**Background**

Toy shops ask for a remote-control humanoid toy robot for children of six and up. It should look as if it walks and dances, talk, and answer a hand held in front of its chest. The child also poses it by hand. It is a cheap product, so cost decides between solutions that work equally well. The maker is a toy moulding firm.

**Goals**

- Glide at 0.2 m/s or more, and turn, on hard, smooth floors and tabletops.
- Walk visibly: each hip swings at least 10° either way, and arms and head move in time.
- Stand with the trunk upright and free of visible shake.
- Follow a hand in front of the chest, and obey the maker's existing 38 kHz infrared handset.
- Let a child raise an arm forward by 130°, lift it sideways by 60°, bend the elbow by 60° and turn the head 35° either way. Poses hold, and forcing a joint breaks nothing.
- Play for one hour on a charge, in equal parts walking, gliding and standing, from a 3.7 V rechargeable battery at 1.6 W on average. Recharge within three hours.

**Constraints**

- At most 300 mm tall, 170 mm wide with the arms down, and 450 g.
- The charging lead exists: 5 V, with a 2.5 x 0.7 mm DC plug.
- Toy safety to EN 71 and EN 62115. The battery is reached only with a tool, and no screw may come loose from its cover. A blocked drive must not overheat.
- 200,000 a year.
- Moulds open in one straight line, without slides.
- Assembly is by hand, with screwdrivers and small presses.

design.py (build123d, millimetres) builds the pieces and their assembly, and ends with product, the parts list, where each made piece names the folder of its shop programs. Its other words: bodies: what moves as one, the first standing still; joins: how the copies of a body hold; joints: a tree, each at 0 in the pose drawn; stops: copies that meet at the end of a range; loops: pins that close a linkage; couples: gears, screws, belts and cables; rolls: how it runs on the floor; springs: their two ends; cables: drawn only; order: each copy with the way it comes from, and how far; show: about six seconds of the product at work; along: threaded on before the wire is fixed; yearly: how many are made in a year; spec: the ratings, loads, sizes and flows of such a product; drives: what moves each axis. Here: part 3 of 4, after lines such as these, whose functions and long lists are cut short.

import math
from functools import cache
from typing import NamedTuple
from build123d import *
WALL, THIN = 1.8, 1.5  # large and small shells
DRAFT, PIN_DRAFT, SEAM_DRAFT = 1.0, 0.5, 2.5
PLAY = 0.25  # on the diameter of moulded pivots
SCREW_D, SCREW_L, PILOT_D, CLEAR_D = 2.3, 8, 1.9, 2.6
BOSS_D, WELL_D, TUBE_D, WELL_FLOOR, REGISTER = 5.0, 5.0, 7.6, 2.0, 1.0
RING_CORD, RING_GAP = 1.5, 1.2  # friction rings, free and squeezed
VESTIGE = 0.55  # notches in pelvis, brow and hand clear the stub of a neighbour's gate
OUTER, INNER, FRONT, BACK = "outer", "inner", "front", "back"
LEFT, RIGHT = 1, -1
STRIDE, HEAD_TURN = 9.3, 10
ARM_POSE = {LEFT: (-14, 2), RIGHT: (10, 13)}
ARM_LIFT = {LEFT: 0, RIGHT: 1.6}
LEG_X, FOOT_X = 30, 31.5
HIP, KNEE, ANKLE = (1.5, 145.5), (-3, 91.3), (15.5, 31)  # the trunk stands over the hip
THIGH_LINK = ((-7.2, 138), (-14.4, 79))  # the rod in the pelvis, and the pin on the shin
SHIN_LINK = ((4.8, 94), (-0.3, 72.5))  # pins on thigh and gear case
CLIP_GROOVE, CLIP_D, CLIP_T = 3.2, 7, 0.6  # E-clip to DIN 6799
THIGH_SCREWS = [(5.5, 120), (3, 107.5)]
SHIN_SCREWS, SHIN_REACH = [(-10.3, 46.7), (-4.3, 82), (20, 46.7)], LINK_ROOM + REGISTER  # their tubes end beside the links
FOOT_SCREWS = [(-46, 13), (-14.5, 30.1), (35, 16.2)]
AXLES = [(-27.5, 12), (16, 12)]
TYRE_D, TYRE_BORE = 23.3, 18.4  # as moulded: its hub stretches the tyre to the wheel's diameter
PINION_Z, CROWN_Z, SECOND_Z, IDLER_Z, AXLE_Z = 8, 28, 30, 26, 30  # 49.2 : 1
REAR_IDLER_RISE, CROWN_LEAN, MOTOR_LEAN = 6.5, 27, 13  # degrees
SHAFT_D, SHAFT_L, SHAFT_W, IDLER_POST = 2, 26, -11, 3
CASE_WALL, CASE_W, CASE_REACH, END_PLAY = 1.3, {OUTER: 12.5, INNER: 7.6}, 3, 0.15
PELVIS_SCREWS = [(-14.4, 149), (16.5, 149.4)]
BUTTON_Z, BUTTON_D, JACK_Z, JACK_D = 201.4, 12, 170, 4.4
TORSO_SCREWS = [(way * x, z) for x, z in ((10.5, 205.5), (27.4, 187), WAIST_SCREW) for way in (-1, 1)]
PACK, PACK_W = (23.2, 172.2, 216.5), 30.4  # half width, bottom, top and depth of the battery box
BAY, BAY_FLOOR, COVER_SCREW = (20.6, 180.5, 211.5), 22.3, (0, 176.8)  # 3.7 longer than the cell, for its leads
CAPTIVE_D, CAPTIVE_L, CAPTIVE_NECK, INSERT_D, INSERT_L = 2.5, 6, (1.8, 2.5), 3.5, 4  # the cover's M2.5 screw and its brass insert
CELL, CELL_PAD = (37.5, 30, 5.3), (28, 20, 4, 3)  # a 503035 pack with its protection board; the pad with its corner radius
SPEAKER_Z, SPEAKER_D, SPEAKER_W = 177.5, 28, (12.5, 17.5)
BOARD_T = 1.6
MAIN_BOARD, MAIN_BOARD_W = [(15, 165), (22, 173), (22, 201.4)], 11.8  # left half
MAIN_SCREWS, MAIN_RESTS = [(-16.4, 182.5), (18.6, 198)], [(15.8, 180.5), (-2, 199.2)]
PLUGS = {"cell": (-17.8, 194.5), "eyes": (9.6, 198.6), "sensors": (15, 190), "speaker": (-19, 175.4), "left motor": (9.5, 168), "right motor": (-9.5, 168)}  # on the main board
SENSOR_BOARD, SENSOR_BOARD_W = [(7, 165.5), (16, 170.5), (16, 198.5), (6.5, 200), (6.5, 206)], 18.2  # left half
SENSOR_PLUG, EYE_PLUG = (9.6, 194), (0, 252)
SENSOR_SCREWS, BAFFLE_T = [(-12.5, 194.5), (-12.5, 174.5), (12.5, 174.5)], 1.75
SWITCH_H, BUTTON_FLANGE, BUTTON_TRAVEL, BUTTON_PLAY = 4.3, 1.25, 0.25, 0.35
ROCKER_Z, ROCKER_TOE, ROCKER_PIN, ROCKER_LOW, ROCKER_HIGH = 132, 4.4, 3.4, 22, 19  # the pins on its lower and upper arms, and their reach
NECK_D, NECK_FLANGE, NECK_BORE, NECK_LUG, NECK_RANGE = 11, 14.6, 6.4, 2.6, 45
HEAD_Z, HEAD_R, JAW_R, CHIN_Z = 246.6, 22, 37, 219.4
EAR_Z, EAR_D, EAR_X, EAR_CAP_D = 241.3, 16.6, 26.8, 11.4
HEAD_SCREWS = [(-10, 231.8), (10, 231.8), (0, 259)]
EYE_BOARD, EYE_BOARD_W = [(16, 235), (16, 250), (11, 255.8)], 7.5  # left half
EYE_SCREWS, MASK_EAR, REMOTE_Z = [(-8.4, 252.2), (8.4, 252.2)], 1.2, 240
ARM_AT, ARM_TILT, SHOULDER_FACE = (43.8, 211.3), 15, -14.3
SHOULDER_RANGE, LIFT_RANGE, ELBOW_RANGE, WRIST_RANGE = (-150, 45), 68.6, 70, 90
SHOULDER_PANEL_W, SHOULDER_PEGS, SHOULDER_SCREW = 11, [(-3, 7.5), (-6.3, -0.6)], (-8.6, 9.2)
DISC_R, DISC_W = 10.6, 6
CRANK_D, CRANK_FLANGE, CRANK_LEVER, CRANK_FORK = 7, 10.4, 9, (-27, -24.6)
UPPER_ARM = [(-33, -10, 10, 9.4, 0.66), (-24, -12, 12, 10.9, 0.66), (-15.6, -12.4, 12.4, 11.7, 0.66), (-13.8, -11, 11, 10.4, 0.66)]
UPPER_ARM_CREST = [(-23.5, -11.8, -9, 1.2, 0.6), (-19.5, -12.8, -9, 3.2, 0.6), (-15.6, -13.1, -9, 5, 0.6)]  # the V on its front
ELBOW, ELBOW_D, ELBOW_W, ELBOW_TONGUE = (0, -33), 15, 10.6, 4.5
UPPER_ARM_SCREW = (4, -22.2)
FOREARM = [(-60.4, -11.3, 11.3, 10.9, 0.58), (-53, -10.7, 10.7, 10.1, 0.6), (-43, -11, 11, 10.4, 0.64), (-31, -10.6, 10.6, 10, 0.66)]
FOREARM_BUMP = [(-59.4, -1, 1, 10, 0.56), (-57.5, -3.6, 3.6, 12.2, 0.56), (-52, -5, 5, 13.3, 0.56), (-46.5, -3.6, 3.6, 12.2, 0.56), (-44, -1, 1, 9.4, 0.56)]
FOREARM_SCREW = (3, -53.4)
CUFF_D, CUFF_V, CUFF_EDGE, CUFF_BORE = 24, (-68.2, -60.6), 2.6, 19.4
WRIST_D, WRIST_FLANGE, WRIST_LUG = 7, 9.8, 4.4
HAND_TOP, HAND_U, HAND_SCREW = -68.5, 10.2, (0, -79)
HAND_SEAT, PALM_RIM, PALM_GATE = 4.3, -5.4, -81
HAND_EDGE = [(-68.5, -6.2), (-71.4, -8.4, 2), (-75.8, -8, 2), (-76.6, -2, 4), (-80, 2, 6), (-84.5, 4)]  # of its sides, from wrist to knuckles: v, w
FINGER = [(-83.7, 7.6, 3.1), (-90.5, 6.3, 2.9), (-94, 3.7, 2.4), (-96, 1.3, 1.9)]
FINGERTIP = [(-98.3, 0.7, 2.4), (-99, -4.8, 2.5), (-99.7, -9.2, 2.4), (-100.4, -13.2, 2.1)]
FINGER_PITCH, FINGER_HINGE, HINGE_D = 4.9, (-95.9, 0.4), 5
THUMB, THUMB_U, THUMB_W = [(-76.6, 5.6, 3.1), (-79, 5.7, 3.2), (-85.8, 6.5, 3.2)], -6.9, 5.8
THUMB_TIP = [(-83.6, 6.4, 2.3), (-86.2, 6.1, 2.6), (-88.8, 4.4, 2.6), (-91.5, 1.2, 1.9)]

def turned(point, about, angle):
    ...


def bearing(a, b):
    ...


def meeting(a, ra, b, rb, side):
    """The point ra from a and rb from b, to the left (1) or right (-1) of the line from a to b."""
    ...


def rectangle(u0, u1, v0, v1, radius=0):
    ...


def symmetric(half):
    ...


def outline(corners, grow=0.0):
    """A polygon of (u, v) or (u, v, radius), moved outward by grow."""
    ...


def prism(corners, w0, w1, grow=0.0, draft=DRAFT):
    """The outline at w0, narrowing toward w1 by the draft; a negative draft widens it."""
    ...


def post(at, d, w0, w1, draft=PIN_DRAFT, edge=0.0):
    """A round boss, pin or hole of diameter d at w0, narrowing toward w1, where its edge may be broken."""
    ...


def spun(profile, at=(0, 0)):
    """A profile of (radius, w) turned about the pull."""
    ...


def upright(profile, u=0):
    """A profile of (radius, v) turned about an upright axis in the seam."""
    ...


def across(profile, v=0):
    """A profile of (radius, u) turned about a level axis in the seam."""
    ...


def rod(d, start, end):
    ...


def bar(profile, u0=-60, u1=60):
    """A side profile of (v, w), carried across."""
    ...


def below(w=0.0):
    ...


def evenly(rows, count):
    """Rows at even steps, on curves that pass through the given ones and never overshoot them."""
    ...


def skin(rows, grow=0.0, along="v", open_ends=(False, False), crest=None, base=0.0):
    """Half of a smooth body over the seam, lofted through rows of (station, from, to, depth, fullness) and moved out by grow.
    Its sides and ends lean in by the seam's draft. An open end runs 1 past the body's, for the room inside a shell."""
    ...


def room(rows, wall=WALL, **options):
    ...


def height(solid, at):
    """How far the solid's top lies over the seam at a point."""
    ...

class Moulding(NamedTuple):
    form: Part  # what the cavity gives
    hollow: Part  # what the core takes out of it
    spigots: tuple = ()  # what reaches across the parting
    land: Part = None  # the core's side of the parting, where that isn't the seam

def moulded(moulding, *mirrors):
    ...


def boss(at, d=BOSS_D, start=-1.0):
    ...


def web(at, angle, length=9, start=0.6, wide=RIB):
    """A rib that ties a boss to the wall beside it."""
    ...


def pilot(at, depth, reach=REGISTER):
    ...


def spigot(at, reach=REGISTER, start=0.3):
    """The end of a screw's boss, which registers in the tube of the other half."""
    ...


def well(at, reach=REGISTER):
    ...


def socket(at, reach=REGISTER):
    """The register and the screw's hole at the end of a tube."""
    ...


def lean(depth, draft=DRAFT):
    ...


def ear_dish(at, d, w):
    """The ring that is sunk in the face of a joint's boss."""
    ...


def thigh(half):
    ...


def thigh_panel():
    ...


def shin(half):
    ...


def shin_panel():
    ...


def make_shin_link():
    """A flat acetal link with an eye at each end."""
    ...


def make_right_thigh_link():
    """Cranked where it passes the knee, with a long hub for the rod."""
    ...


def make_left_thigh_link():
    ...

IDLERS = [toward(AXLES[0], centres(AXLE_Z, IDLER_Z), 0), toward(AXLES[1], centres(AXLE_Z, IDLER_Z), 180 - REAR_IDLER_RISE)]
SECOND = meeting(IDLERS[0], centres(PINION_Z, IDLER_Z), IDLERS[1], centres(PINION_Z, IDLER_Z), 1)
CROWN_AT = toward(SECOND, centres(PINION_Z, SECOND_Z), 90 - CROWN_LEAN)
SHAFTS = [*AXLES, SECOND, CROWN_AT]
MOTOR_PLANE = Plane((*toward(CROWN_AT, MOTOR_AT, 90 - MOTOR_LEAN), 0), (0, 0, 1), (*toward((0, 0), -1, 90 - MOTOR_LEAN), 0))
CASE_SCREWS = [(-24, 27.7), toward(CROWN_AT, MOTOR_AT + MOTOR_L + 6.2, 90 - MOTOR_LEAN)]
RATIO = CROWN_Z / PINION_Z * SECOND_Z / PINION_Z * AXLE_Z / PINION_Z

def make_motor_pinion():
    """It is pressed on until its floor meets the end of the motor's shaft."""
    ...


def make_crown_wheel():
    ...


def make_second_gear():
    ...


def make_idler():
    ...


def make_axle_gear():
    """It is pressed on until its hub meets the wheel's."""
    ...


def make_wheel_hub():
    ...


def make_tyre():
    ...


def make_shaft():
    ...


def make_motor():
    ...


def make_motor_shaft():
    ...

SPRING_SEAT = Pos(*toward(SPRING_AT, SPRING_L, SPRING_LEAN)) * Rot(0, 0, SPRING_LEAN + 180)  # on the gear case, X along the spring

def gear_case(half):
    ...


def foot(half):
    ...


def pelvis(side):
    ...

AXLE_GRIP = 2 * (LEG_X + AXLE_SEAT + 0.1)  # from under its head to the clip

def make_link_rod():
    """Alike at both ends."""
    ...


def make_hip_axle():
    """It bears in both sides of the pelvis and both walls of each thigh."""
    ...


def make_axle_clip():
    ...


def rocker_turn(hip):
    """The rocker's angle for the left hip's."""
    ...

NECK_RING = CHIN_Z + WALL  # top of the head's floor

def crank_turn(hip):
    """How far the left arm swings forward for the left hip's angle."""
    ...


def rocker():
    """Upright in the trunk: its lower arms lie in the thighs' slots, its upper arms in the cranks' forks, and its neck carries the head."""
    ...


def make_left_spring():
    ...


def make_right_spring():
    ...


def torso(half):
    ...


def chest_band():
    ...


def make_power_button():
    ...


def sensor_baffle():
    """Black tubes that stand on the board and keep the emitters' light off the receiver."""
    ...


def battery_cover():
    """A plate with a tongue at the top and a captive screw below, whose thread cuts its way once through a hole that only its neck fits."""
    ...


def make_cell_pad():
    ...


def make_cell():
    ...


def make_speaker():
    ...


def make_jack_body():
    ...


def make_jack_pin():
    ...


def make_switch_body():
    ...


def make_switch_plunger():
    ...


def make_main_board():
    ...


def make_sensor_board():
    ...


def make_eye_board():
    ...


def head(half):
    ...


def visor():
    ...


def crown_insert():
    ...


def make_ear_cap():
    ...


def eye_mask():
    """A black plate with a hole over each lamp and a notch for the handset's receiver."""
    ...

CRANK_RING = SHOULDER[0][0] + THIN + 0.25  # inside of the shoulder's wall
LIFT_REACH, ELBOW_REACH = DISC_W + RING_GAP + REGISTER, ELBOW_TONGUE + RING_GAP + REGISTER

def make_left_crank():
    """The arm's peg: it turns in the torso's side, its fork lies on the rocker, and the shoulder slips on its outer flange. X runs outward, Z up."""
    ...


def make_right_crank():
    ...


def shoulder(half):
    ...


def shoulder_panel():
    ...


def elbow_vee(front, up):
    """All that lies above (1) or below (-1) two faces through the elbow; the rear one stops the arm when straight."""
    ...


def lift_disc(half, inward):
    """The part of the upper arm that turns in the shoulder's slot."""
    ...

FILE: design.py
@cache
def upper_arm(half):
    inside, vee, ear = room(UPPER_ARM, THIN), elbow_vee(39, -1), ELBOW_D + 0.8
    with BuildPart() as form:
        add([skin(UPPER_ARM), skin(UPPER_ARM_CREST)])
        add([prism(vee, -1, 15, draft=-DRAFT), post(ELBOW, ear, ELBOW_TONGUE, 15, -DRAFT)], mode=Mode.SUBTRACT)
        add([post(ELBOW, ELBOW_D - 0.6, 0, ELBOW_TONGUE), lift_disc(half, 0)])
        if half == INNER:
            add(well(UPPER_ARM_SCREW), mode=Mode.SUBTRACT)
    with BuildPart() as hollow:
        add(inside)
        add([prism(vee, -1, 15, grow=THIN, draft=-DRAFT), post(ELBOW, ear + 2 * THIN, ELBOW_TONGUE - THIN, 15, -DRAFT)], mode=Mode.SUBTRACT)
        add([post(ELBOW, ELBOW_D - 0.6 - 2 * THIN, -0.5, ELBOW_TONGUE - THIN), lift_disc(half, THIN)])
        add([post(ELBOW, BOSS_D + PLAY, 0, 8, 0), across(rod(BOSS_D + PLAY, -8, 8))])
        if half == OUTER:
            add([boss(UPPER_ARM_SCREW), web(UPPER_ARM_SCREW, 0)], mode=Mode.SUBTRACT)
            add(pilot(UPPER_ARM_SCREW, height(inside, UPPER_ARM_SCREW) - 0.3))
        else:
            add([boss(UPPER_ARM_SCREW, TUBE_D), web(UPPER_ARM_SCREW, 0, start=0.1)], mode=Mode.SUBTRACT)
            add(socket(UPPER_ARM_SCREW))
    return Moulding(form.part, hollow.part, (spigot(UPPER_ARM_SCREW),) if half == OUTER else ())


WRIST_RING = HAND_TOP - THIN  # underside of the hand's top wall


@cache
def forearm(half):
    inside, vee, flange = room(FOREARM, THIN), elbow_vee(39 - ELBOW_RANGE, 1), WRIST_RING - RING_GAP
    r, end = CUFF_BORE / 2 - 0.1, HAND_TOP + 0.02
    with BuildPart() as form:
        add(skin(FOREARM))
        add(prism(vee, -1, 15, draft=-DRAFT), mode=Mode.SUBTRACT)
        add(post(ELBOW, ELBOW_D + 0.3, 0, ELBOW_W, DRAFT, 0.8))
        add(upright([(0, CUFF_V[1] + 2), (r, CUFF_V[1] + 2), (r, end + 0.6), (r - 0.5, end + 0.1), (WRIST_D / 2, end), (WRIST_D / 2, flange), (WRIST_FLANGE / 2, flange - 0.03), (WRIST_FLANGE / 2, flange - THIN), (0, flange - THIN - 0.1)]).cut(below()))
        if half == OUTER:
            add([skin(FOREARM_BUMP), prism(rectangle(-WRIST_LUG / 2, WRIST_LUG / 2, flange - THIN + 0.1, flange - 0.1), 0, WRIST_FLANGE / 2 + 1.8, draft=PIN_DRAFT)])
            add(ear_dish(ELBOW, ELBOW_D, ELBOW_W), mode=Mode.SUBTRACT)
        else:
            add([well(ELBOW, ELBOW_REACH), well(FOREARM_SCREW)], mode=Mode.SUBTRACT)
    with BuildPart() as hollow:
        add(inside)
        add(prism(vee, -1, 15, grow=THIN, draft=-DRAFT), mode=Mode.SUBTRACT)
        add([post(ELBOW, ELBOW_D - 2.8, -0.5, ELBOW_W - WALL), post(ELBOW, ELBOW_D + 0.7, -0.5, ELBOW_TONGUE + 0.3)])
        add(upright([(0, CUFF_V[1] + 3), (r - THIN, CUFF_V[1] + 3), (r - THIN, end + THIN + 0.1), (WRIST_D / 2 - THIN, end + THIN), (WRIST_D / 2 - THIN, flange - 3), (0, flange - 3)]))
        if half == OUTER:
            add([boss(ELBOW, TUBE_D, ELBOW_TONGUE + 0.02), boss(FOREARM_SCREW), web(FOREARM_SCREW, 0)], mode=Mode.SUBTRACT)
            add(pilot(FOREARM_SCREW, height(inside, FOREARM_SCREW)))
        else:
            add([boss(ELBOW, TUBE_D + 0.6, ELBOW_REACH - REGISTER), boss(FOREARM_SCREW, TUBE_D)], mode=Mode.SUBTRACT)
            add([socket(ELBOW, ELBOW_REACH), socket(FOREARM_SCREW)])
    return Moulding(form.part, hollow.part, (spigot(ELBOW, ELBOW_REACH, ELBOW_TONGUE + 0.5), spigot(FOREARM_SCREW)) if half == OUTER else ())


def make_cuff():
    long, r = CUFF_V[1] - CUFF_V[0], CUFF_D / 2
    with BuildPart() as part:
        add(spun([(CUFF_BORE / 2, CUFF_EDGE), (CUFF_BORE / 2 + 0.05, 0), (r - 1.4, 0), (r, CUFF_EDGE), (r - 0.3, long - 0.8), (r - 0.9, long), (CUFF_BORE / 2 + 0.4, long), (CUFF_BORE / 2 + 0.06, long - 0.4)]))
        for way in (1, -1):  # the arm's seam runs on through it
            add(Solid.make_loft([Pos(way * x, 0, z) * outline([(-way * 0.25, 0), (way * 0.3, -0.45), (way * 0.3, 0.45)]) for x, z in ((r - 1.45, -0.1), (r + 0.1, CUFF_EDGE), (r - 0.35, long))], ruled=True), mode=Mode.SUBTRACT)
    return part.part


# ================================================================ hand
def spine(joints):
    return [row[1:] for row in evenly([(k, *joint) for k, joint in enumerate(joints)], 3 * len(joints))]


def digit(joints, u, width, square=0.13, tip=True):
    """A joint of a curled finger: a smooth loft of ovals, which may be squared, and a round tip."""
    rows, ovals = spine(joints), []
    for k, (v, w, thick) in enumerate(rows):
        near, far = rows[max(k - 1, 0)], rows[min(k + 1, len(rows) - 1)]
        ovals.append((Plane((u, v, w), (1, 0, 0), (0, far[0] - near[0], far[1] - near[1])), width / 2, thick))
    plane, wide, thick = ovals[-1]
    ovals += [(plane.offset(thick * math.sin(a)), wide * math.cos(a), thick * math.cos(a)) for a in (0.5, 0.9, 1.25) if tip]
    return Solid.make_loft([Wire([Edge.make_spline([plane.from_local_coords((wide * math.cos(k * math.pi / 4) * (1 + square * (k % 2)), thick * math.sin(k * math.pi / 4) * (1 + square * (k % 2)))) for k in range(8)], periodic=True, parameters=list(range(9)))]) for plane, wide, thick in ovals])


KNUCKLE_V = HAND_EDGE[-1][0]


def hand_plan(inward=0.0):
    return symmetric([(HAND_U - inward, KNUCKLE_V + inward, 0.4), (HAND_U - inward, HAND_TOP - inward, 1.8 - 0.7 * inward)])


@cache
def hand_back():
    """The back of the hand with its sides and fingers; w runs outward."""
    low, inner = HAND_EDGE[0][1], HAND_U - THIN
    back = [(HAND_TOP + 1, low - 2), (HAND_TOP + 1, 9.8), (HAND_TOP - 9, 12.4, 25), (KNUCKLE_V - 1, 11.2), (KNUCKLE_V - 1, low - 2)]
    with BuildPart() as form:
        add(bar(back, -HAND_U - 0.5, HAND_U + 0.5))
        fillet([edge for edge in form.edges() if abs(edge.center().X) > HAND_U and edge.bounding_box().min.Z > 0], 3)
        add(prism(hand_plan(), low - 1, 15, grow=lean(9)), mode=Mode.INTERSECT)
    with BuildPart() as hollow:
        add(prism(hand_plan(THIN), low - 1.5, 15, grow=lean(9)).intersect(bar([(v, w - THIN * (w > 0), *r) for v, w, *r in back])))
        add(bar([(HAND_TOP + 2, low - 3), (HAND_TOP + 2, low), *HAND_EDGE[1:], (KNUCKLE_V - 2, HAND_EDGE[-1][1] + 0.1), (KNUCKLE_V - 2, low - 3)]))
        add([prism(rectangle(0.1 - inner, inner - 0.1, HAND_TOP - 4, HAND_TOP + 2), 0, low - 1.5, draft=-2), upright(rod(WRIST_D + PLAY, WRIST_RING - 1, HAND_TOP + 1))])
        add(prism(rectangle(-inner - VESTIGE, inner + VESTIGE, PALM_GATE - 1.1, PALM_GATE + 1.1), -1, 0.4 - PALM_RIM))
        add(boss(HAND_SCREW, start=HAND_SEAT), mode=Mode.SUBTRACT)
        add(post(HAND_SCREW, PILOT_D, HAND_SEAT - 0.5, 11))
    (v, w), end = FINGER_HINGE, HAND_U + 0.1
    half = [(HINGE_D / 2, end - 0.3), (HINGE_D / 2 - 0.3, end), (1.8, end + 0.03), (1.5, end + 0.7), (0, end + 0.7)]
    knuckle = across([*[(r, -x) for r, x in reversed(half)], *half], v).moved(Pos(Z=w))
    root = bar([(v, w + 0.1), (v + HINGE_D / 2 - 0.1, w + 0.1), (v + HINGE_D / 2 + 0.1, w + 4.2), (v + 0.3, w + 2.2)], 0.12 - HAND_U, HAND_U - 0.12)  # fills the nook under the fingers, which no mould could leave
    fingers = [digit(joints, (k - 1.5) * FINGER_PITCH, FINGER_PITCH + 0.35, tip=joints is FINGERTIP) for joints in (FINGER, FINGERTIP) for k in range(4)]
    lines = [[(p[0] - 0.04, p[1]) for p in spine(joints)] for joints in (FINGER, FINGERTIP)]
    parting = [*[p for p in lines[0] if KNUCKLE_V > p[0] > v + 2.6], (v + 2.2, w + 3.4), (v + 2.1, w), (v - HINGE_D / 2 - 0.01, w), *lines[1][1:]]  # level through the knuckle
    land = bar([(20, -40), (20, low - 1), (KNUCKLE_V + 0.9, low - 1), (KNUCKLE_V + 0.2, FINGER[0][1] - 0.1), *parting, (-160, FINGERTIP[-1][1]), (-160, -40)], -100, 100)
    return Moulding(form.part, hollow.part, (knuckle.fuse(root, *fingers),), land)


@cache
def palm():
    """It lies between the sides of the hand, and carries the thumb; w runs inward."""
    inner, flange, low, end = HAND_U - THIN - 0.2, WRIST_RING - RING_GAP, PALM_RIM, KNUCKLE_V + THIN + 0.3
    face = [(HAND_TOP + 1, low), (HAND_TOP + 1, 4.5), (HAND_TOP - 2.6, 8.2, 2), (HAND_TOP - 8.6, 8), (HAND_TOP - 9.2, 2.4, 3), (HAND_TOP - 11.6, -1.6, 6), (end - 1, -4.2), (end - 1, low)]
    lining = [(HAND_TOP, low - 1), (HAND_TOP, 3.6), (HAND_TOP - 3.2, 6.7), (HAND_TOP - 7.2, 6.6), (HAND_TOP - 7.7, 1.8), (HAND_TOP - 10.6, -2.8), (end + 1.2, -4.4), (end + 1.1, low - 1)]
    (root, root_w, _), (tip, tip_w, _) = THUMB[0], THUMB_TIP[-1]
    window = rectangle(-20, THUMB_U + THUMB_W / 2 + 0.5, -120, root + 1.6)  # the mould reaches the thumb through it
    with BuildPart() as form:
        add(prism(rectangle(-inner, inner, end, HAND_TOP - 0.02), low - 1, 15, grow=lean(4, PIN_DRAFT), draft=PIN_DRAFT).intersect(bar(face)))
        add(post(HAND_SCREW, WELL_D - 0.2, WELL_FLOOR - HAND_SEAT, 15, -PIN_DRAFT), mode=Mode.SUBTRACT)
    with BuildPart() as hollow:
        add(prism(rectangle(1.2 - inner, inner - 1.2, end - 2, WRIST_RING + 0.1), low - 2, 15, grow=lean(4, PIN_DRAFT), draft=PIN_DRAFT).intersect(bar(lining)))
        add([prism(rectangle(-20, 20, WRIST_RING - 0.2, HAND_TOP + 2), 0, low - 1, draft=-2), upright(rod(WRIST_D + PLAY, WRIST_RING - 1, HAND_TOP + 1))])
        add([prism(rectangle(s * (WRIST_FLANGE / 2 + 0.4), s * 12, flange - THIN, WRIST_RING + 0.5), WRIST_LUG / 2, 12, draft=-PIN_DRAFT) for s in (1, -1)], mode=Mode.SUBTRACT)  # the wrist's stops
        add(post(HAND_SCREW, TUBE_D - 0.6, -HAND_SEAT, 10, -PIN_DRAFT), mode=Mode.SUBTRACT)
        add([post(HAND_SCREW, CLEAR_D, -10, 0, 0), prism(window, root_w, low - 1, grow=-0.3, draft=-2)])
    with BuildPart() as thumb:
        add([digit(THUMB, THUMB_U, THUMB_W, square=0.27, tip=False), digit(THUMB_TIP, THUMB_U, THUMB_W - 0.7)])
        add(prism(rectangle(0.1 - inner, THUMB_U + 2.2, root - 1, root + 1.9), 3.4, 7.6))
    under_thumb = bar([(root + 3, low - 1), (root + 3, root_w), *[p[:2] for p in (*THUMB[1:], *spine(THUMB_TIP)[4:])], (tip - 4, tip_w), (tip - 5, low - 1)])
    return Moulding(form.part, hollow.part, (thumb.part,), below(low).fuse(*under_thumb.intersect(prism(window, 10, low - 2, grow=-0.48, draft=-2)).solids()))


# ================================================================ standard parts
def make_screw():
    with BuildPart() as part:
        add(spun([(0, -SCREW_L), (0.25, -SCREW_L), (SCREW_D / 2, 1.84 - SCREW_L), (SCREW_D / 2, 0), (2.2, 0), (2.2, 1.1), (1.45, 1.91), (0, 1.91)]))
        with Locations((0, 0, 1.91)):
            Box(2.2, 0.5, 1.6, mode=Mode.SUBTRACT)
            Box(0.5, 2.2, 1.6, mode=Mode.SUBTRACT)
    return part.part


def make_cover_screw():
    (neck, waist), r = CAPTIVE_NECK, CAPTIVE_D / 2
    with BuildPart() as part:
        add(spun([(0, -CAPTIVE_L), (r - 0.3, -CAPTIVE_L), (r, 0.3 - CAPTIVE_L), (r, -waist), (neck / 2, -waist), (neck / 2, 0), (2.5, 0), (2.5, 1.2), (1.6, 2.1), (0, 2.1)]))
        with Locations((0, 0, 2.1)):
            Box(2.6, 0.5, 2, mode=Mode.SUBTRACT)
            Box(0.5, 2.6, 2, mode=Mode.SUBTRACT)
    return part.part


def make_cover_insert():
    with BuildPart() as part:
        add(spun(rectangle(CAPTIVE_D / 2, INSERT_D / 2, -INSERT_L, 0)))
    return part.part


def friction_ring(bore):
    with BuildPart() as part:
        Torus((bore + RING_CORD) / 2, RING_CORD / 2)
    return part.part


def make_pivot_ring():
    return friction_ring(BOSS_D)


def make_peg_ring():
    return friction_ring(CRANK_D)


def make_neck_ring():
    return friction_ring(NECK_D)


# ================================================================ the shells, left and right
def make_left_thigh_outer():
    return moulded(thigh(OUTER))


def make_left_thigh_inner():
    return moulded(thigh(INNER), Plane.XY)


def make_right_thigh_outer():
    return moulded(thigh(OUTER), Plane.XY)


def make_right_thigh_inner():
    return moulded(thigh(INNER))


def make_left_shin_outer():
    return moulded(shin(OUTER))


def make_left_shin_inner():
    return moulded(shin(INNER), Plane.XY)


def make_right_shin_outer():
    return moulded(shin(OUTER), Plane.XY)


def make_right_shin_inner():
    return moulded(shin(INNER))


def make_left_foot_outer():
    return moulded(foot(OUTER))


def make_left_foot_inner():
    return moulded(foot(INNER), Plane.XY)


def make_right_foot_outer():
    return moulded(foot(OUTER), Plane.XY)


def make_right_foot_inner():
    return moulded(foot(INNER))


def make_left_gear_case_outer():
    return moulded(gear_case(OUTER))


def make_left_gear_case_inner():
    return moulded(gear_case(INNER), Plane.XY)


def make_right_gear_case_outer():
    return moulded(gear_case(OUTER), Plane.XY)


def make_right_gear_case_inner():
    return moulded(gear_case(INNER))


def make_left_upper_arm_outer():
    return moulded(upper_arm(OUTER))


def make_left_upper_arm_inner():
    return moulded(upper_arm(INNER), Plane.XY)


def make_right_upper_arm_outer():
    return moulded(upper_arm(OUTER), Plane.XY)


def make_right_upper_arm_inner():
    return moulded(upper_arm(INNER))


def make_left_forearm_outer():
    return moulded(forearm(OUTER))


def make_left_forearm_inner():
    return moulded(forearm(INNER), Plane.XY)


def make_right_forearm_outer():
    return moulded(forearm(OUTER), Plane.XY)


def make_right_forearm_inner():
    return moulded(forearm(INNER))


def make_left_thigh_panel():
    return moulded(thigh_panel())


def make_right_thigh_panel():
    return moulded(thigh_panel(), Plane.XY)


def make_left_shin_panel():
    return moulded(shin_panel())


def make_right_shin_panel():
    return moulded(shin_panel(), Plane.XY)


def make_hand_back():
    return moulded(hand_back())


def make_left_palm():
    return moulded(palm(), Plane.XY)


def make_right_palm():
    return moulded(palm())


def make_left_shoulder_front():
    return moulded(shoulder(FRONT))


def make_left_shoulder_back():
    return moulded(shoulder(BACK), Plane.XY)


def make_right_shoulder_front():
    return moulded(shoulder(FRONT), Plane.YZ)


def make_right_shoulder_back():
    return moulded(shoulder(BACK), Plane.XY, Plane.YZ)


def make_left_shoulder_panel():
    return moulded(shoulder_panel())


def make_right_shoulder_panel():
    return moulded(shoulder_panel(), Plane.YZ)


def make_left_pelvis():
    return moulded(pelvis(LEFT))


def make_right_pelvis():
    return moulded(pelvis(RIGHT), Plane.XY)


def make_torso_front():
    return moulded(torso(FRONT))


def make_torso_back():
    return moulded(torso(BACK), Plane.XY)


def make_head_front():
    return moulded(head(FRONT))


def make_head_back():
    return moulded(head(BACK), Plane.XY)


def make_chest_band():
    return moulded(chest_band())


def make_visor():
    return moulded(visor())


def make_crown_insert():
    return moulded(crown_insert())


def make_rocker():
    return moulded(rocker())


def make_sensor_baffle():
    return moulded(sensor_baffle())


def make_battery_cover():
    return moulded(battery_cover())


def make_eye_mask():
    return moulded(eye_mask())


# ================================================================ where everything stands
def swing(about, angle):
    return Pos(*about) * Rot(0, 0, angle) * Pos(-about[0], -about[1])


def follower(pivot, pin, anchor, length):
    """The angle through which a link of that length, from anchor, turns pin about pivot."""
    side = math.copysign(1, math.sin(math.radians(bearing(pivot, pin) - bearing(pivot, anchor))))
    return (bearing(pivot, meeting(pivot, math.dist(pivot, pin), anchor, length, side)) - bearing(pivot, pin) + 180) % 360 - 180


def leg_angles(hip):
    """The knee's and the ankle's angles, as the two links set them."""
    knee = follower(KNEE, THIGH_LINK[1], turned(THIGH_LINK[0], HIP, -hip), math.dist(*THIGH_LINK))
    return knee, follower(ANKLE, SHIN_LINK[1], turned(SHIN_LINK[0], KNEE, -knee), math.dist(*SHIN_LINK))


def leg_frames(side, base=Location()):
    """Thigh, shin, foot and the two links, in the frame of the leg's seam."""
    hip = side * STRIDE
    knee, ankle = leg_angles(hip)
    thigh_at = swing(HIP, hip)
    shin_at = thigh_at * swing(KNEE, knee)
    foot_at = shin_at * swing(ANKLE, ankle)
    spot = lambda frame, p: tuple((frame * Pos(*p)).position)[:2]
    links = [Pos(*a) * Rot(0, 0, bearing(a, b)) for a, b in ((THIGH_LINK[0], spot(shin_at, THIGH_LINK[1])), (spot(thigh_at, SHIN_LINK[0]), spot(foot_at, SHIN_LINK[1])))]
    return dict(zip(("thigh", "shin", "foot", "thigh link", "shin link"), (base * f for f in (thigh_at, shin_at, foot_at, *links))))


def in_mesh(at, phase, count, other_at, other_count):
    """The angle of a tooth on a gear that meshes with another."""
    line = bearing(at, other_at)
    return line + 180 + 180 / other_count + (line - phase) * count / other_count


SIDES = (LEFT, RIGHT)
STAND = Pos(Z=TYRE_D / 2 - min((leg_frames(s)["foot"] * Pos(*at)).position.Y for s in SIDES for at in AXLES))
TRUNK, SIDEWAYS = STAND * Pos(0, HIP[0]) * Location(Plane.XZ), STAND * Location(Plane.YZ)
FLIP = {LEFT: Location(), RIGHT: Rot(180, 0, 0)}  # turns a round piece to face outward
LEG = {s: leg_frames(s, SIDEWAYS * Pos(Z=s * LEG_X)) for s in SIDES}
SOLE = {s: LEG[s]["foot"] * Pos(Z=s * (FOOT_X - LEG_X)) for s in SIDES}
ROCKER = TRUNK * Rot(0, rocker_turn(STRIDE), 0)
HEAD = TRUNK * Rot(0, HEAD_TURN, 0)
SPRING = {s: LEG[s]["foot"] * SPRING_SEAT * Rot(0, 90, 0) for s in SIDES}
AXLE = LEG[RIGHT]["thigh"] * Pos(*HIP, LEG_X + AXLE_GRIP / 2)  # its head is on the left, and the clip goes on down the right thigh
CROWN_PHASE = 90 - MOTOR_LEAN + 180 / CROWN_Z
SECOND_PHASE = in_mesh(CROWN_AT, CROWN_PHASE, PINION_Z, SECOND, SECOND_Z)
IDLER_PHASES = [in_mesh(SECOND, SECOND_PHASE, PINION_Z, at, IDLER_Z) for at in IDLERS]
AXLE_PHASES = [in_mesh(at, phase, IDLER_Z, axle, AXLE_Z) for at, phase, axle in zip(IDLERS, IDLER_PHASES, AXLES)]


def arm_frames(side):
    """Crank, shoulder, upper arm and forearm; the hand stands as the forearm does."""
    root = TRUNK * Pos(side * ARM_AT[0], ARM_AT[1]) * Rot(0, 0, side * ARM_TILT)
    housing = root * Rot(ARM_POSE[side][0], 0, 0)
    upper = housing * Rot(0, 0, side * ARM_LIFT[side]) * Rot(0, 90, 0)
    crank = root * Rot(-side * crank_turn(STRIDE), 0, 0) * Rot(-90, 0, 0) * Rot(0, 0, 90 - 90 * side)
    return {"crank": crank, "shoulder": housing, "upper arm": upper, "forearm": upper * swing(ELBOW, -ARM_POSE[side][1])}


ARM = {s: arm_frames(s) for s in SIDES}


def on_shaft(side, at, phase=0):
    return LEG[side]["foot"] * Pos(*at) * Rot(0, 0, phase) * FLIP[side]


def screwed(frame, at, w):
    """A screw whose head bears at w, driven toward the seam."""
    return frame * Pos(*at, w) * Rot(180 * (w < 0), 0, 0)


def inner_screws(frame, side, spots, reach=REGISTER):
    return [screwed(frame, at, -side * (reach + WELL_FLOOR)) for at in spots]


SCREWS = {}  # by what each group closes, in the order of the assembly's list
for s, name in ((LEFT, "left"), (RIGHT, "right")):
    SCREWS |= {f"{name} gear case": inner_screws(LEG[s]["foot"], s, CASE_SCREWS, CASE_REACH), f"{name} foot": inner_screws(SOLE[s], s, FOOT_SCREWS),
               f"{name} thigh": inner_screws(LEG[s]["thigh"], s, THIGH_SCREWS), f"{name} shin": inner_screws(LEG[s]["shin"], s, SHIN_SCREWS, SHIN_REACH),
               f"{name} shoulder": inner_screws(ARM[s]["shoulder"], 1, [(0, 0)], LIFT_REACH) + inner_screws(ARM[s]["shoulder"], 1, [(s * SHOULDER_SCREW[0], SHOULDER_SCREW[1])]),
               f"{name} upper arm": inner_screws(ARM[s]["upper arm"], s, [UPPER_ARM_SCREW]),
               f"{name} forearm": inner_screws(ARM[s]["forearm"], s, [ELBOW], ELBOW_REACH) + inner_screws(ARM[s]["forearm"], s, [FOREARM_SCREW]),
               f"{name} hand": [ARM[s]["forearm"] * Pos(*HAND_SCREW, s * (HAND_SEAT - WELL_FLOOR)) * FLIP[-s]]}
SCREWS |= {"pelvis": inner_screws(SIDEWAYS, -1, PELVIS_SCREWS), "torso": inner_screws(TRUNK, 1, TORSO_SCREWS), "head": inner_screws(HEAD, 1, HEAD_SCREWS),
           "main board": [TRUNK * Pos(*at, BOARD_T - MAIN_BOARD_W) for at in MAIN_SCREWS],
           "sensor board": [TRUNK * Pos(*at, SENSOR_BOARD_W - BOARD_T) * FLIP[RIGHT] for at in SENSOR_SCREWS],
           "eye board": [HEAD * Pos(*at, EYE_BOARD_W - BOARD_T) * FLIP[RIGHT] for at in EYE_SCREWS]}
BEHIND = Rot(0, 180, 0)  # turns a piece of the torso's frame to face backward
CELL_AT = (BAY[0] - CELL[0] / 2 - 0.3, (BAY[1] + BAY[2]) / 2)

if __name__ == "__main__":
    ear_cap_piece, hand_back_piece, cuff_piece, peg_ring_piece = make_ear_cap(), make_hand_back(), make_cuff(), make_peg_ring()
    pivot_ring_piece, shin_link_piece = make_pivot_ring(), make_shin_link()
    motor_piece, motor_shaft_piece, motor_pinion_piece, crown_wheel_piece = make_motor(), make_motor_shaft(), make_motor_pinion(), make_crown_wheel()
    second_gear_piece, idler_piece, axle_gear_piece, wheel_hub_piece = make_second_gear(), make_idler(), make_axle_gear(), make_wheel_hub()
    tyre_piece, shaft_piece, screw_piece = make_tyre(), make_shaft(), make_screw()
    assembly = Compound(children=[
        TRUNK * make_torso_front(),  # Torso front-1
        TRUNK * make_torso_back(),  # Torso back-1
        TRUNK * make_chest_band(),  # Chest band-1
        TRUNK * Pos(0, BUTTON_Z, SENSOR_BOARD_W + SWITCH_H) * make_power_button(),  # Power button-1
        TRUNK * Pos(0, BUTTON_Z, SENSOR_BOARD_W) * make_switch_body(),  # Switch body-1
        TRUNK * Pos(0, BUTTON_Z, SENSOR_BOARD_W) * make_switch_plunger(),  # Switch plunger-1
        TRUNK * Pos(0, JACK_Z, SENSOR_BOARD_W) * make_jack_body(),  # Jack body-1
        TRUNK * Pos(0, JACK_Z, SENSOR_BOARD_W) * make_jack_pin(),  # Jack pin-1
        TRUNK * Pos(Z=SENSOR_BOARD_W) * make_sensor_baffle(),  # Sensor baffle-1
        TRUNK * Pos(Z=SENSOR_BOARD_W - BOARD_T) * make_sensor_board(),  # Sensor board-1
        TRUNK * Pos(Z=-MAIN_BOARD_W) * make_main_board(),  # Main board-1
        TRUNK * Pos(0, SPEAKER_Z, -SPEAKER_W[0]) * BEHIND * make_speaker(),  # Speaker-1
        TRUNK * Pos(*CELL_AT, -BAY_FLOOR) * BEHIND * make_cell(),  # Cell-1
        TRUNK * Pos(*CELL_AT, -PACK_W) * make_cell_pad(),  # Cell pad-1
        TRUNK * Pos(Z=-PACK_W) * BEHIND * make_battery_cover(),  # Battery cover-1
        screwed(TRUNK, COVER_SCREW, -PACK_W - THIN) * make_cover_screw(),  # Cover screw-1
        screwed(TRUNK, COVER_SCREW, -PACK_W) * make_cover_insert(),  # Cover insert-1
        SIDEWAYS * make_left_pelvis(),  # Left pelvis-1
        SIDEWAYS * make_right_pelvis(),  # Right pelvis-1
        ROCKER * make_rocker(),  # Rocker-1
        SPRING[LEFT] * make_left_spring(),  # Left spring-1
        SPRING[RIGHT] * make_right_spring(),  # Right spring-1
        SIDEWAYS * Pos(*THIGH_LINK[0]) * make_link_rod(),  # Link rod-1
        AXLE * make_hip_axle(),  # Hip axle-1
        AXLE * Pos(Z=-AXLE_GRIP - CLIP_T - 0.02) * make_axle_clip(),  # Axle clip-1
        ROCKER * Pos(0, NECK_RING + RING_GAP / 2) * Rot(90, 0, 0) * make_neck_ring(),  # Neck ring-1
        HEAD * make_head_front(),  # Head front-1
        HEAD * make_head_back(),  # Head back-1
        HEAD * make_visor(),  # Visor-1
        HEAD * Pos(0, HEAD_Z) * Rot(-90, 0, 0) * make_crown_insert(),  # Crown insert-1
        *[HEAD * Pos(s * (EAR_X - 0.85), EAR_Z) * Rot(0, 90 * s, 0) * ear_cap_piece for s in SIDES],  # Ear cap
        HEAD * Pos(Z=EYE_BOARD_W) * make_eye_mask(),  # Eye mask-1
        HEAD * Pos(Z=EYE_BOARD_W - BOARD_T) * make_eye_board(),  # Eye board-1
        ARM[LEFT]["crank"] * make_left_crank(),  # Left crank-1
        ARM[LEFT]["shoulder"] * make_left_shoulder_front(),  # Left shoulder front-1
        ARM[LEFT]["shoulder"] * make_left_shoulder_back(),  # Left shoulder back-1
        ARM[LEFT]["shoulder"] * make_left_shoulder_panel(),  # Left shoulder panel-1
        ARM[LEFT]["upper arm"] * make_left_upper_arm_outer(),  # Left upper arm outer-1
        ARM[LEFT]["upper arm"] * make_left_upper_arm_inner(),  # Left upper arm inner-1
        ARM[LEFT]["forearm"] * make_left_forearm_outer(),  # Left forearm outer-1
        ARM[LEFT]["forearm"] * make_left_forearm_inner(),  # Left forearm inner-1
        ARM[LEFT]["forearm"] * make_left_palm(),  # Left palm-1
        LEG[LEFT]["thigh"] * make_left_thigh_outer(),  # Left thigh outer-1
        LEG[LEFT]["thigh"] * make_left_thigh_inner(),  # Left thigh inner-1

        LEG[LEFT]["thigh"] * make_left_thigh_panel(),  # Left thigh panel-1
        LEG[LEFT]["shin"] * make_left_shin_outer(),  # Left shin outer-1
        LEG[LEFT]["shin"] * make_left_shin_inner(),  # Left shin inner-1
        LEG[LEFT]["shin"] * make_left_shin_panel(),  # Left shin panel-1
        SOLE[LEFT] * make_left_foot_outer(),  # Left foot outer-1
        SOLE[LEFT] * make_left_foot_inner(),  # Left foot inner-1
        LEG[LEFT]["foot"] * make_left_gear_case_outer(),  # Left gear case outer-1
        LEG[LEFT]["foot"] * make_left_gear_case_inner(),  # Left gear case inner-1
        ARM[RIGHT]["crank"] * make_right_crank(),  # Right crank-1
        ARM[RIGHT]["shoulder"] * make_right_shoulder_front(),  # Right shoulder front-1
        ARM[RIGHT]["shoulder"] * make_right_shoulder_back(),  # Right shoulder back-1
        ARM[RIGHT]["shoulder"] * make_right_shoulder_panel(),  # Right shoulder panel-1
        ARM[RIGHT]["upper arm"] * make_right_upper_arm_outer(),  # Right upper arm outer-1
        ARM[RIGHT]["upper arm"] * make_right_upper_arm_inner(),  # Right upper arm inner-1
        ARM[RIGHT]["forearm"] * make_right_forearm_outer(),  # Right forearm outer-1
        ARM[RIGHT]["forearm"] * make_right_forearm_inner(),  # Right forearm inner-1
        ARM[RIGHT]["forearm"] * make_right_palm(),  # Right palm-1
        LEG[RIGHT]["thigh"] * make_right_thigh_outer(),  # Right thigh outer-1
        LEG[RIGHT]["thigh"] * make_right_thigh_inner(),  # Right thigh inner-1
        LEG[RIGHT]["thigh"] * make_right_thigh_panel(),  # Right thigh panel-1
        LEG[RIGHT]["shin"] * make_right_shin_outer(),  # Right shin outer-1
        LEG[RIGHT]["shin"] * make_right_shin_inner(),  # Right shin inner-1
        LEG[RIGHT]["shin"] * make_right_shin_panel(),  # Right shin panel-1
        SOLE[RIGHT] * make_right_foot_outer(),  # Right foot outer-1
        SOLE[RIGHT] * make_right_foot_inner(),  # Right foot inner-1
        LEG[RIGHT]["foot"] * make_right_gear_case_outer(),  # Right gear case outer-1
        LEG[RIGHT]["foot"] * make_right_gear_case_inner(),  # Right gear case inner-1
        *[ARM[s]["forearm"] * Rot(0, 90 - 90 * s, 0) * hand_back_piece for s in SIDES],  # Hand back
        *[ARM[s]["forearm"] * Pos(0, CUFF_V[0]) * Rot(-90, 0, 0) * cuff_piece for s in SIDES],  # Cuff
        *[place * peg_ring_piece for s in SIDES for place in (ARM[s]["crank"] * Pos(CRANK_RING + RING_GAP / 2, 0) * Rot(0, 90, 0), ARM[s]["forearm"] * Pos(0, WRIST_RING - RING_GAP / 2) * Rot(90, 0, 0))],  # Peg ring
        *[place * pivot_ring_piece for s in SIDES for place in (ARM[s]["shoulder"] * Pos(Z=-DISC_W - RING_GAP / 2), ARM[s]["forearm"] * Pos(*ELBOW, -s * (ELBOW_TONGUE + RING_GAP / 2)))],  # Pivot ring
        LEG[LEFT]["thigh link"] * make_left_thigh_link(),  # Left thigh link-1
        LEG[RIGHT]["thigh link"] * make_right_thigh_link(),  # Right thigh link-1
        *[LEG[s]["shin link"] * shin_link_piece for s in SIDES],  # Shin link
        *[LEG[s]["foot"] * Location(MOTOR_PLANE) * motor_piece for s in SIDES],  # Motor
        *[LEG[s]["foot"] * Location(MOTOR_PLANE) * motor_shaft_piece for s in SIDES],  # Motor shaft
        *[LEG[s]["foot"] * Location(MOTOR_PLANE) * motor_pinion_piece for s in SIDES],  # Motor pinion
        *[on_shaft(s, CROWN_AT, CROWN_PHASE) * crown_wheel_piece for s in SIDES],  # Crown wheel
        *[on_shaft(s, SECOND, SECOND_PHASE) * second_gear_piece for s in SIDES],  # Second gear
        *[on_shaft(s, at, phase) * idler_piece for s in SIDES for at, phase in zip(IDLERS, IDLER_PHASES)],  # Idler
        *[on_shaft(s, at, phase) * axle_gear_piece for s in SIDES for at, phase in zip(AXLES, AXLE_PHASES)],  # Axle gear
        *[on_shaft(s, at) * wheel_hub_piece for s in SIDES for at in AXLES],  # Wheel hub
        *[on_shaft(s, at) * tyre_piece for s in SIDES for at in AXLES],  # Tyre
        *[on_shaft(s, at) * Pos(Z=SHAFT_W) * shaft_piece for s in SIDES for at in SHAFTS],  # Shaft
        *[place * screw_piece for group in SCREWS.values() for place in group],  # Screw
    ])


# ================================================================ the product
def point(frame, u=0.0, v=0.0, w=0.0):
    return [round(c, 3) for c in (frame * Pos(u, v, w)).position]


def way(frame, u=0.0, v=0.0, w=0.0):
    return [round(c, 5) + 0.0 for c in ((frame * Pos(u, v, w)).position - frame.position).normalized()]


def screws(group):
    names = [name for name, places in SCREWS.items() for _ in places]
    return [f"Screw-{k + 1}" for k, name in enumerate(names) if name == group]


def put(copies, direction=None, travel=40):
    return {"put": [copies] if isinstance(copies, str) else copies} | ({"from": direction, "travel": travel} if direction else {})


def hinge(name, on, moves, at, axis, limits=None, **more):
    return {"name": name, "type": "hinge", "on": on, "moves": moves, "at": at, "axis": axis} | ({"range": [round(a, 2) for a in sorted(limits)]} if limits else {}) | more


def lead(d, colour, route, apart=(0, 0, 0)):
    """A wire through (body, frame, place, direction)."""
    return {"d": d, "finish": f"{colour} plastic", "through": [[body, point(frame * Pos(*apart), *at), way(frame, *to)] for body, frame, at, to in route]}


def made(names, material, finish):
    return {name: {"folder": name.lower().replace(" ", "_"), "material": material, "finish": finish} for name in names}


def both(*names):
    return [f"{hand} {name}" for name in names for hand in ("Left", "Right")]


WHITE, GREY, BLACK = "#f4f4f6 plastic", "#5a5a5a paint", "#141414 plastic"
MOTOR = {"bought": "brushed DC motor, size 130, 3.7 V, 0.6 mN m at 9500 rpm, with knurled shaft and 100 nF suppression capacitor", "finish": "zinc steel", "material": "steel"}
SWITCH = {"bought": "tactile switch 6 x 6 x 4.3, 12 V 50 mA, with return spring", "finish": BLACK, "material": "PA6"}
JACK = "DC power jack 2.5 x 0.7, upright, 12 V 1 A"
pieces = {
    **made(["Torso front", "Torso back", "Battery cover", "Head front", "Head back", "Hand back", *both("pelvis", "shoulder front", "shoulder back", "palm"),
            *both(*[f"{part} {half}" for part in ("upper arm", "forearm", "thigh", "shin", "foot") for half in (OUTER, INNER)])], "ABS", WHITE),
    **made(["Chest band", "Crown insert", "Ear cap", "Cuff", *both("shoulder panel", "thigh panel", "shin panel")], "ABS", GREY),
    **made(["Power button", "Sensor baffle", "Eye mask"], "ABS", BLACK),
    **made(["Visor"], "PC", "#160608 plastic"),
    **made(["Rocker", *both("crank", "gear case outer", "gear case inner", "thigh link"), "Shin link", "Motor pinion", "Second gear", "Axle gear"], "acetal (POM)", WHITE),
    **made(["Crown wheel", "Idler"], "PA6", "#e9e2c8 plastic"),
    **made(["Wheel hub"], "acetal (POM)", BLACK),
    **made(["Tyre"], "TPE", "black rubber"),
    **made(["Cell pad"], "foam", "black foam"),
    **made(["Shaft"], "cold-heading steel C10C", "nickel"),
    **made(["Link rod", "Hip axle"], "bolt steel 23MnB4", "nickel"),
    **made(both("spring"), "stainless steel 304", "stainless steel"),
    **made(["Main board"], "FR4", "green"), **made(["Sensor board", "Eye board"], "FR4", "black"),
    "Motor": MOTOR | {"grams": 16}, "Motor shaft": MOTOR | {"grams": 0.8},
    "Switch body": SWITCH | {"grams": 0.2}, "Switch plunger": SWITCH | {"grams": 0.05},
    "Jack body": {"bought": JACK, "finish": BLACK, "material": "PA6", "grams": 0.3}, "Jack pin": {"bought": JACK, "finish": "nickel", "material": "brass", "grams": 0.02},
    "Cell": {"bought": "lithium polymer battery 503035, 37.5 x 30 x 5.3, 3.7 V 0.5 Ah, with protection circuit and thermistor", "finish": "aluminium", "material": "aluminium", "grams": 11},
    "Speaker": {"bought": "speaker 28 x 5, 8 ohm 0.5 W", "finish": "zinc steel", "material": "steel", "grams": 6},
    "Screw": {"bought": f"TAPPING {SCREW_D}x{SCREW_L}"}, "Axle clip": {"bought": f"DIN6799 {CLIP_GROOVE}"}, "Cover insert": {"bought": f"INSERT M{CAPTIVE_D}x{INSERT_L}"},
    "Cover screw": {"bought": f"captive screw M{CAPTIVE_D} x {CAPTIVE_L}, pan head with cross recess, waisted shank", "finish": "zinc steel", "material": "steel", "grams": 0.4,
                    "threads": [{"male": True, "d": CAPTIVE_D, "pitch": 0.45, "from": [0, 0, -CAPTIVE_NECK[1]], "to": [0, 0, -CAPTIVE_L]}]},
    "Pivot ring": {"bought": f"ORING {BOSS_D:g}x{RING_CORD}"}, "Peg ring": {"bought": f"ORING {CRANK_D}x{RING_CORD}"}, "Neck ring": {"bought": f"ORING {NECK_D}x{RING_CORD}"},
}
X, UP, AHEAD, ASTERN = [1, 0, 0], [0, 0, 1], [0, -1, 0], [0, 1, 0]
NECK_SET, TILT = HEAD_TURN - rocker_turn(STRIDE), math.radians(ARM_TILT)
WHEEL_RPM = 9500 / RATIO  # 193 rpm, 0.24 m/s
bodies = {"trunk": ["Torso front-1"], "rocker": ["Rocker-1", "Neck ring-1"],
          "button": ["Power button-1", "Switch plunger-1"],  # the button only rests on the plunger, which stays behind over its free play
          "head": ["Head front-1", "Head back-1", "Visor-1", "Crown insert-1", "Ear cap-1", "Ear cap-2", "Eye mask-1", "Eye board-1", *screws("head"), *screws("eye board")]}
joins = [["Chest band-1", "Torso front-1", "glue"], ["Visor-1", "Head front-1", "glue"], ["Crown insert-1", "Head front-1", "glue"], ["Ear cap-1", "Head front-1", "glue"], ["Ear cap-2", "Head front-1", "glue"],
         ["Cell pad-1", "Battery cover-1", "glue"], ["Speaker-1", "Torso back-1", "glue"], ["Switch body-1", "Sensor board-1", "solder"], ["Jack body-1", "Sensor board-1", "solder"],
         ["Link rod-1", "Left pelvis-1", "press"], ["Link rod-1", "Right pelvis-1", "press"], ["Cover insert-1", "Torso back-1", "press"], ["Axle clip-1", "Hip axle-1", "snap"]]
joints = [hinge("rocker", "trunk", "rocker", point(TRUNK, 0, ROCKER_Z), UP),
          hinge("neck", "rocker", "head", point(TRUNK, 0, NECK_RING), UP, (-NECK_RANGE - NECK_SET, NECK_RANGE - NECK_SET), holds_by=["Neck ring-1", "Head front-1"]),
          {"name": "power button", "type": "slide", "on": "trunk", "moves": "button", "at": point(TRUNK, 0, BUTTON_Z, SENSOR_BOARD_W + SWITCH_H), "axis": ASTERN, "range": [-BUTTON_PLAY, BUTTON_TRAVEL], "holds_by": "hand"}]
stops = [{"joint": "neck", "at": round(end * NECK_RANGE - NECK_SET, 2), "between": ["Rocker-1", "Head front-1"]} for end in (-1, 1)]
stops += [{"joint": "power button", "at": -BUTTON_PLAY, "between": ["Power button-1", "Torso front-1"]}, {"joint": "power button", "at": BUTTON_TRAVEL, "between": ["Switch plunger-1", "Switch body-1"]}]
HOOK_IN = 50
loops, couples, drives, wheels, order, arms_in = [], [], [], [], [], []

# Supply: the cell (3.7 V, 0.5 Ah, 2 A peak) feeds the main board through a resettable fuse; the board makes 3.0 V (60 mA) for its controller, eyes and sensors.
# 5 V (0.25 A) from the jack in the chest passes a surge diode, a diode against wrong polarity and the sensor ribbon to the charger, which the controller stops if the cell's thermistor is too hot or cold.
# Each foot motor (0.35 A running) hangs on one bridge of a DRV8411, by a red and a black 28 AWG wire down its leg. The bridge shorts the motor of the standing foot; there are no other brakes, and no encoders.
# A 0.33 ohm shunt limits each motor to 0.6 A (1.3 W stalled; 1.6 A in all with the speaker). The controller reads it, and stops a motor that stays at the limit for half a second.
# The sensor board (two emitters, their receiver, jack, power button) and the eye board (lamps, and the handset's receiver behind the visor) reach the controller by a ribbon each; the speaker (8 ohm) hangs on a transistor of its own.
# The infrared handset is a controller of its own, and is left out. The power button puts the controller to sleep
BOARD_FACE = BOARD_T - MAIN_BOARD_W
plug = lambda name: ("trunk", TRUNK, (*PLUGS[name], BOARD_FACE), (0, 0, 1))
inside = lambda at, to: ("trunk", TRUNK, at, to)
eye_way = [plug("eyes"), inside((3.6, 204, -5.5), (-1, 2, 0)), ("rocker", ROCKER, (0, 211.5, -8), (0, 1, 0.2)), ("rocker", ROCKER, (0, 215, -3), (0, 1, 1)), ("rocker", ROCKER, (0, 220, -1), (0, 1, 0)),
           ("head", HEAD, (0, 228, -1), (0, 1, 0)), ("head", HEAD, (0, 245, -3), (0, 1, 0)), ("head", HEAD, (*EYE_PLUG, EYE_BOARD_W - BOARD_T), (0, 0, 1))]
cables = [lead(0.8, "grey", eye_way, (0.9 * (k - 2.5), 0, 0)) for k in range(6)]
# the sensor ribbon hangs in a loop, 70 long, so that it is plugged in with the chest lying open; edgewise it is too stiff to reach the rocker
sensor_way = [plug("sensors"), inside((14.6, 185, -2.5), (0, -1, 0)), inside((14.2, 172, -2.5), (0, -1, 0)), inside((13.6, 166.8, 2.7), (0, 0, 1)), inside((13, 172, 8), (-0.1, 1, 0)),
              inside((10.4, 188, 8), (-0.15, 1, 0)), inside((*SENSOR_PLUG, SENSOR_BOARD_W - BOARD_T), (0, 0, 1))]
cables += [lead(0.8, "grey", sensor_way, (1.25 * k, 0, 0)) for k in range(-3, 4)]
for colour, k in (("red", 1), ("black", 0), ("yellow", -1)):  # the cell is plugged into the back of the main board, through the floor of its bay
    (x, z), end, deep = PLUGS["cell"], CELL_AT[0] - CELL[0] / 2, BAY_FLOOR + CELL[2] / 2 + 0.3 - 1.2 * k
    cables.append(lead(1, colour, [inside((x, z + 2 * k, -MAIN_BOARD_W), (0, 0, -1)), inside((end - 1.5, z + 2 * k, 3.6 - deep), (-0.1, 0, -1)),
                                   inside((end - 1.9, z + 2 * k + 4, -deep), (0, 1, 0)), inside((end, z + 12, -deep), (1, 1.5, 0))]))
for colour, off in (("red", 0.55), ("black", -0.55)):
    cables.append(lead(0.9, colour, [plug("speaker"), inside((-21.6, 175.4, -4.5), (-1, 0, 0)), inside((-24.2, 175.6, -10), (0, 0, -1)), inside((-19, 176, -13.1), (1, 0, 0)), inside((-7.4, SPEAKER_Z, -13.1), (1, 0.1, 0))], (0, off, 0)))
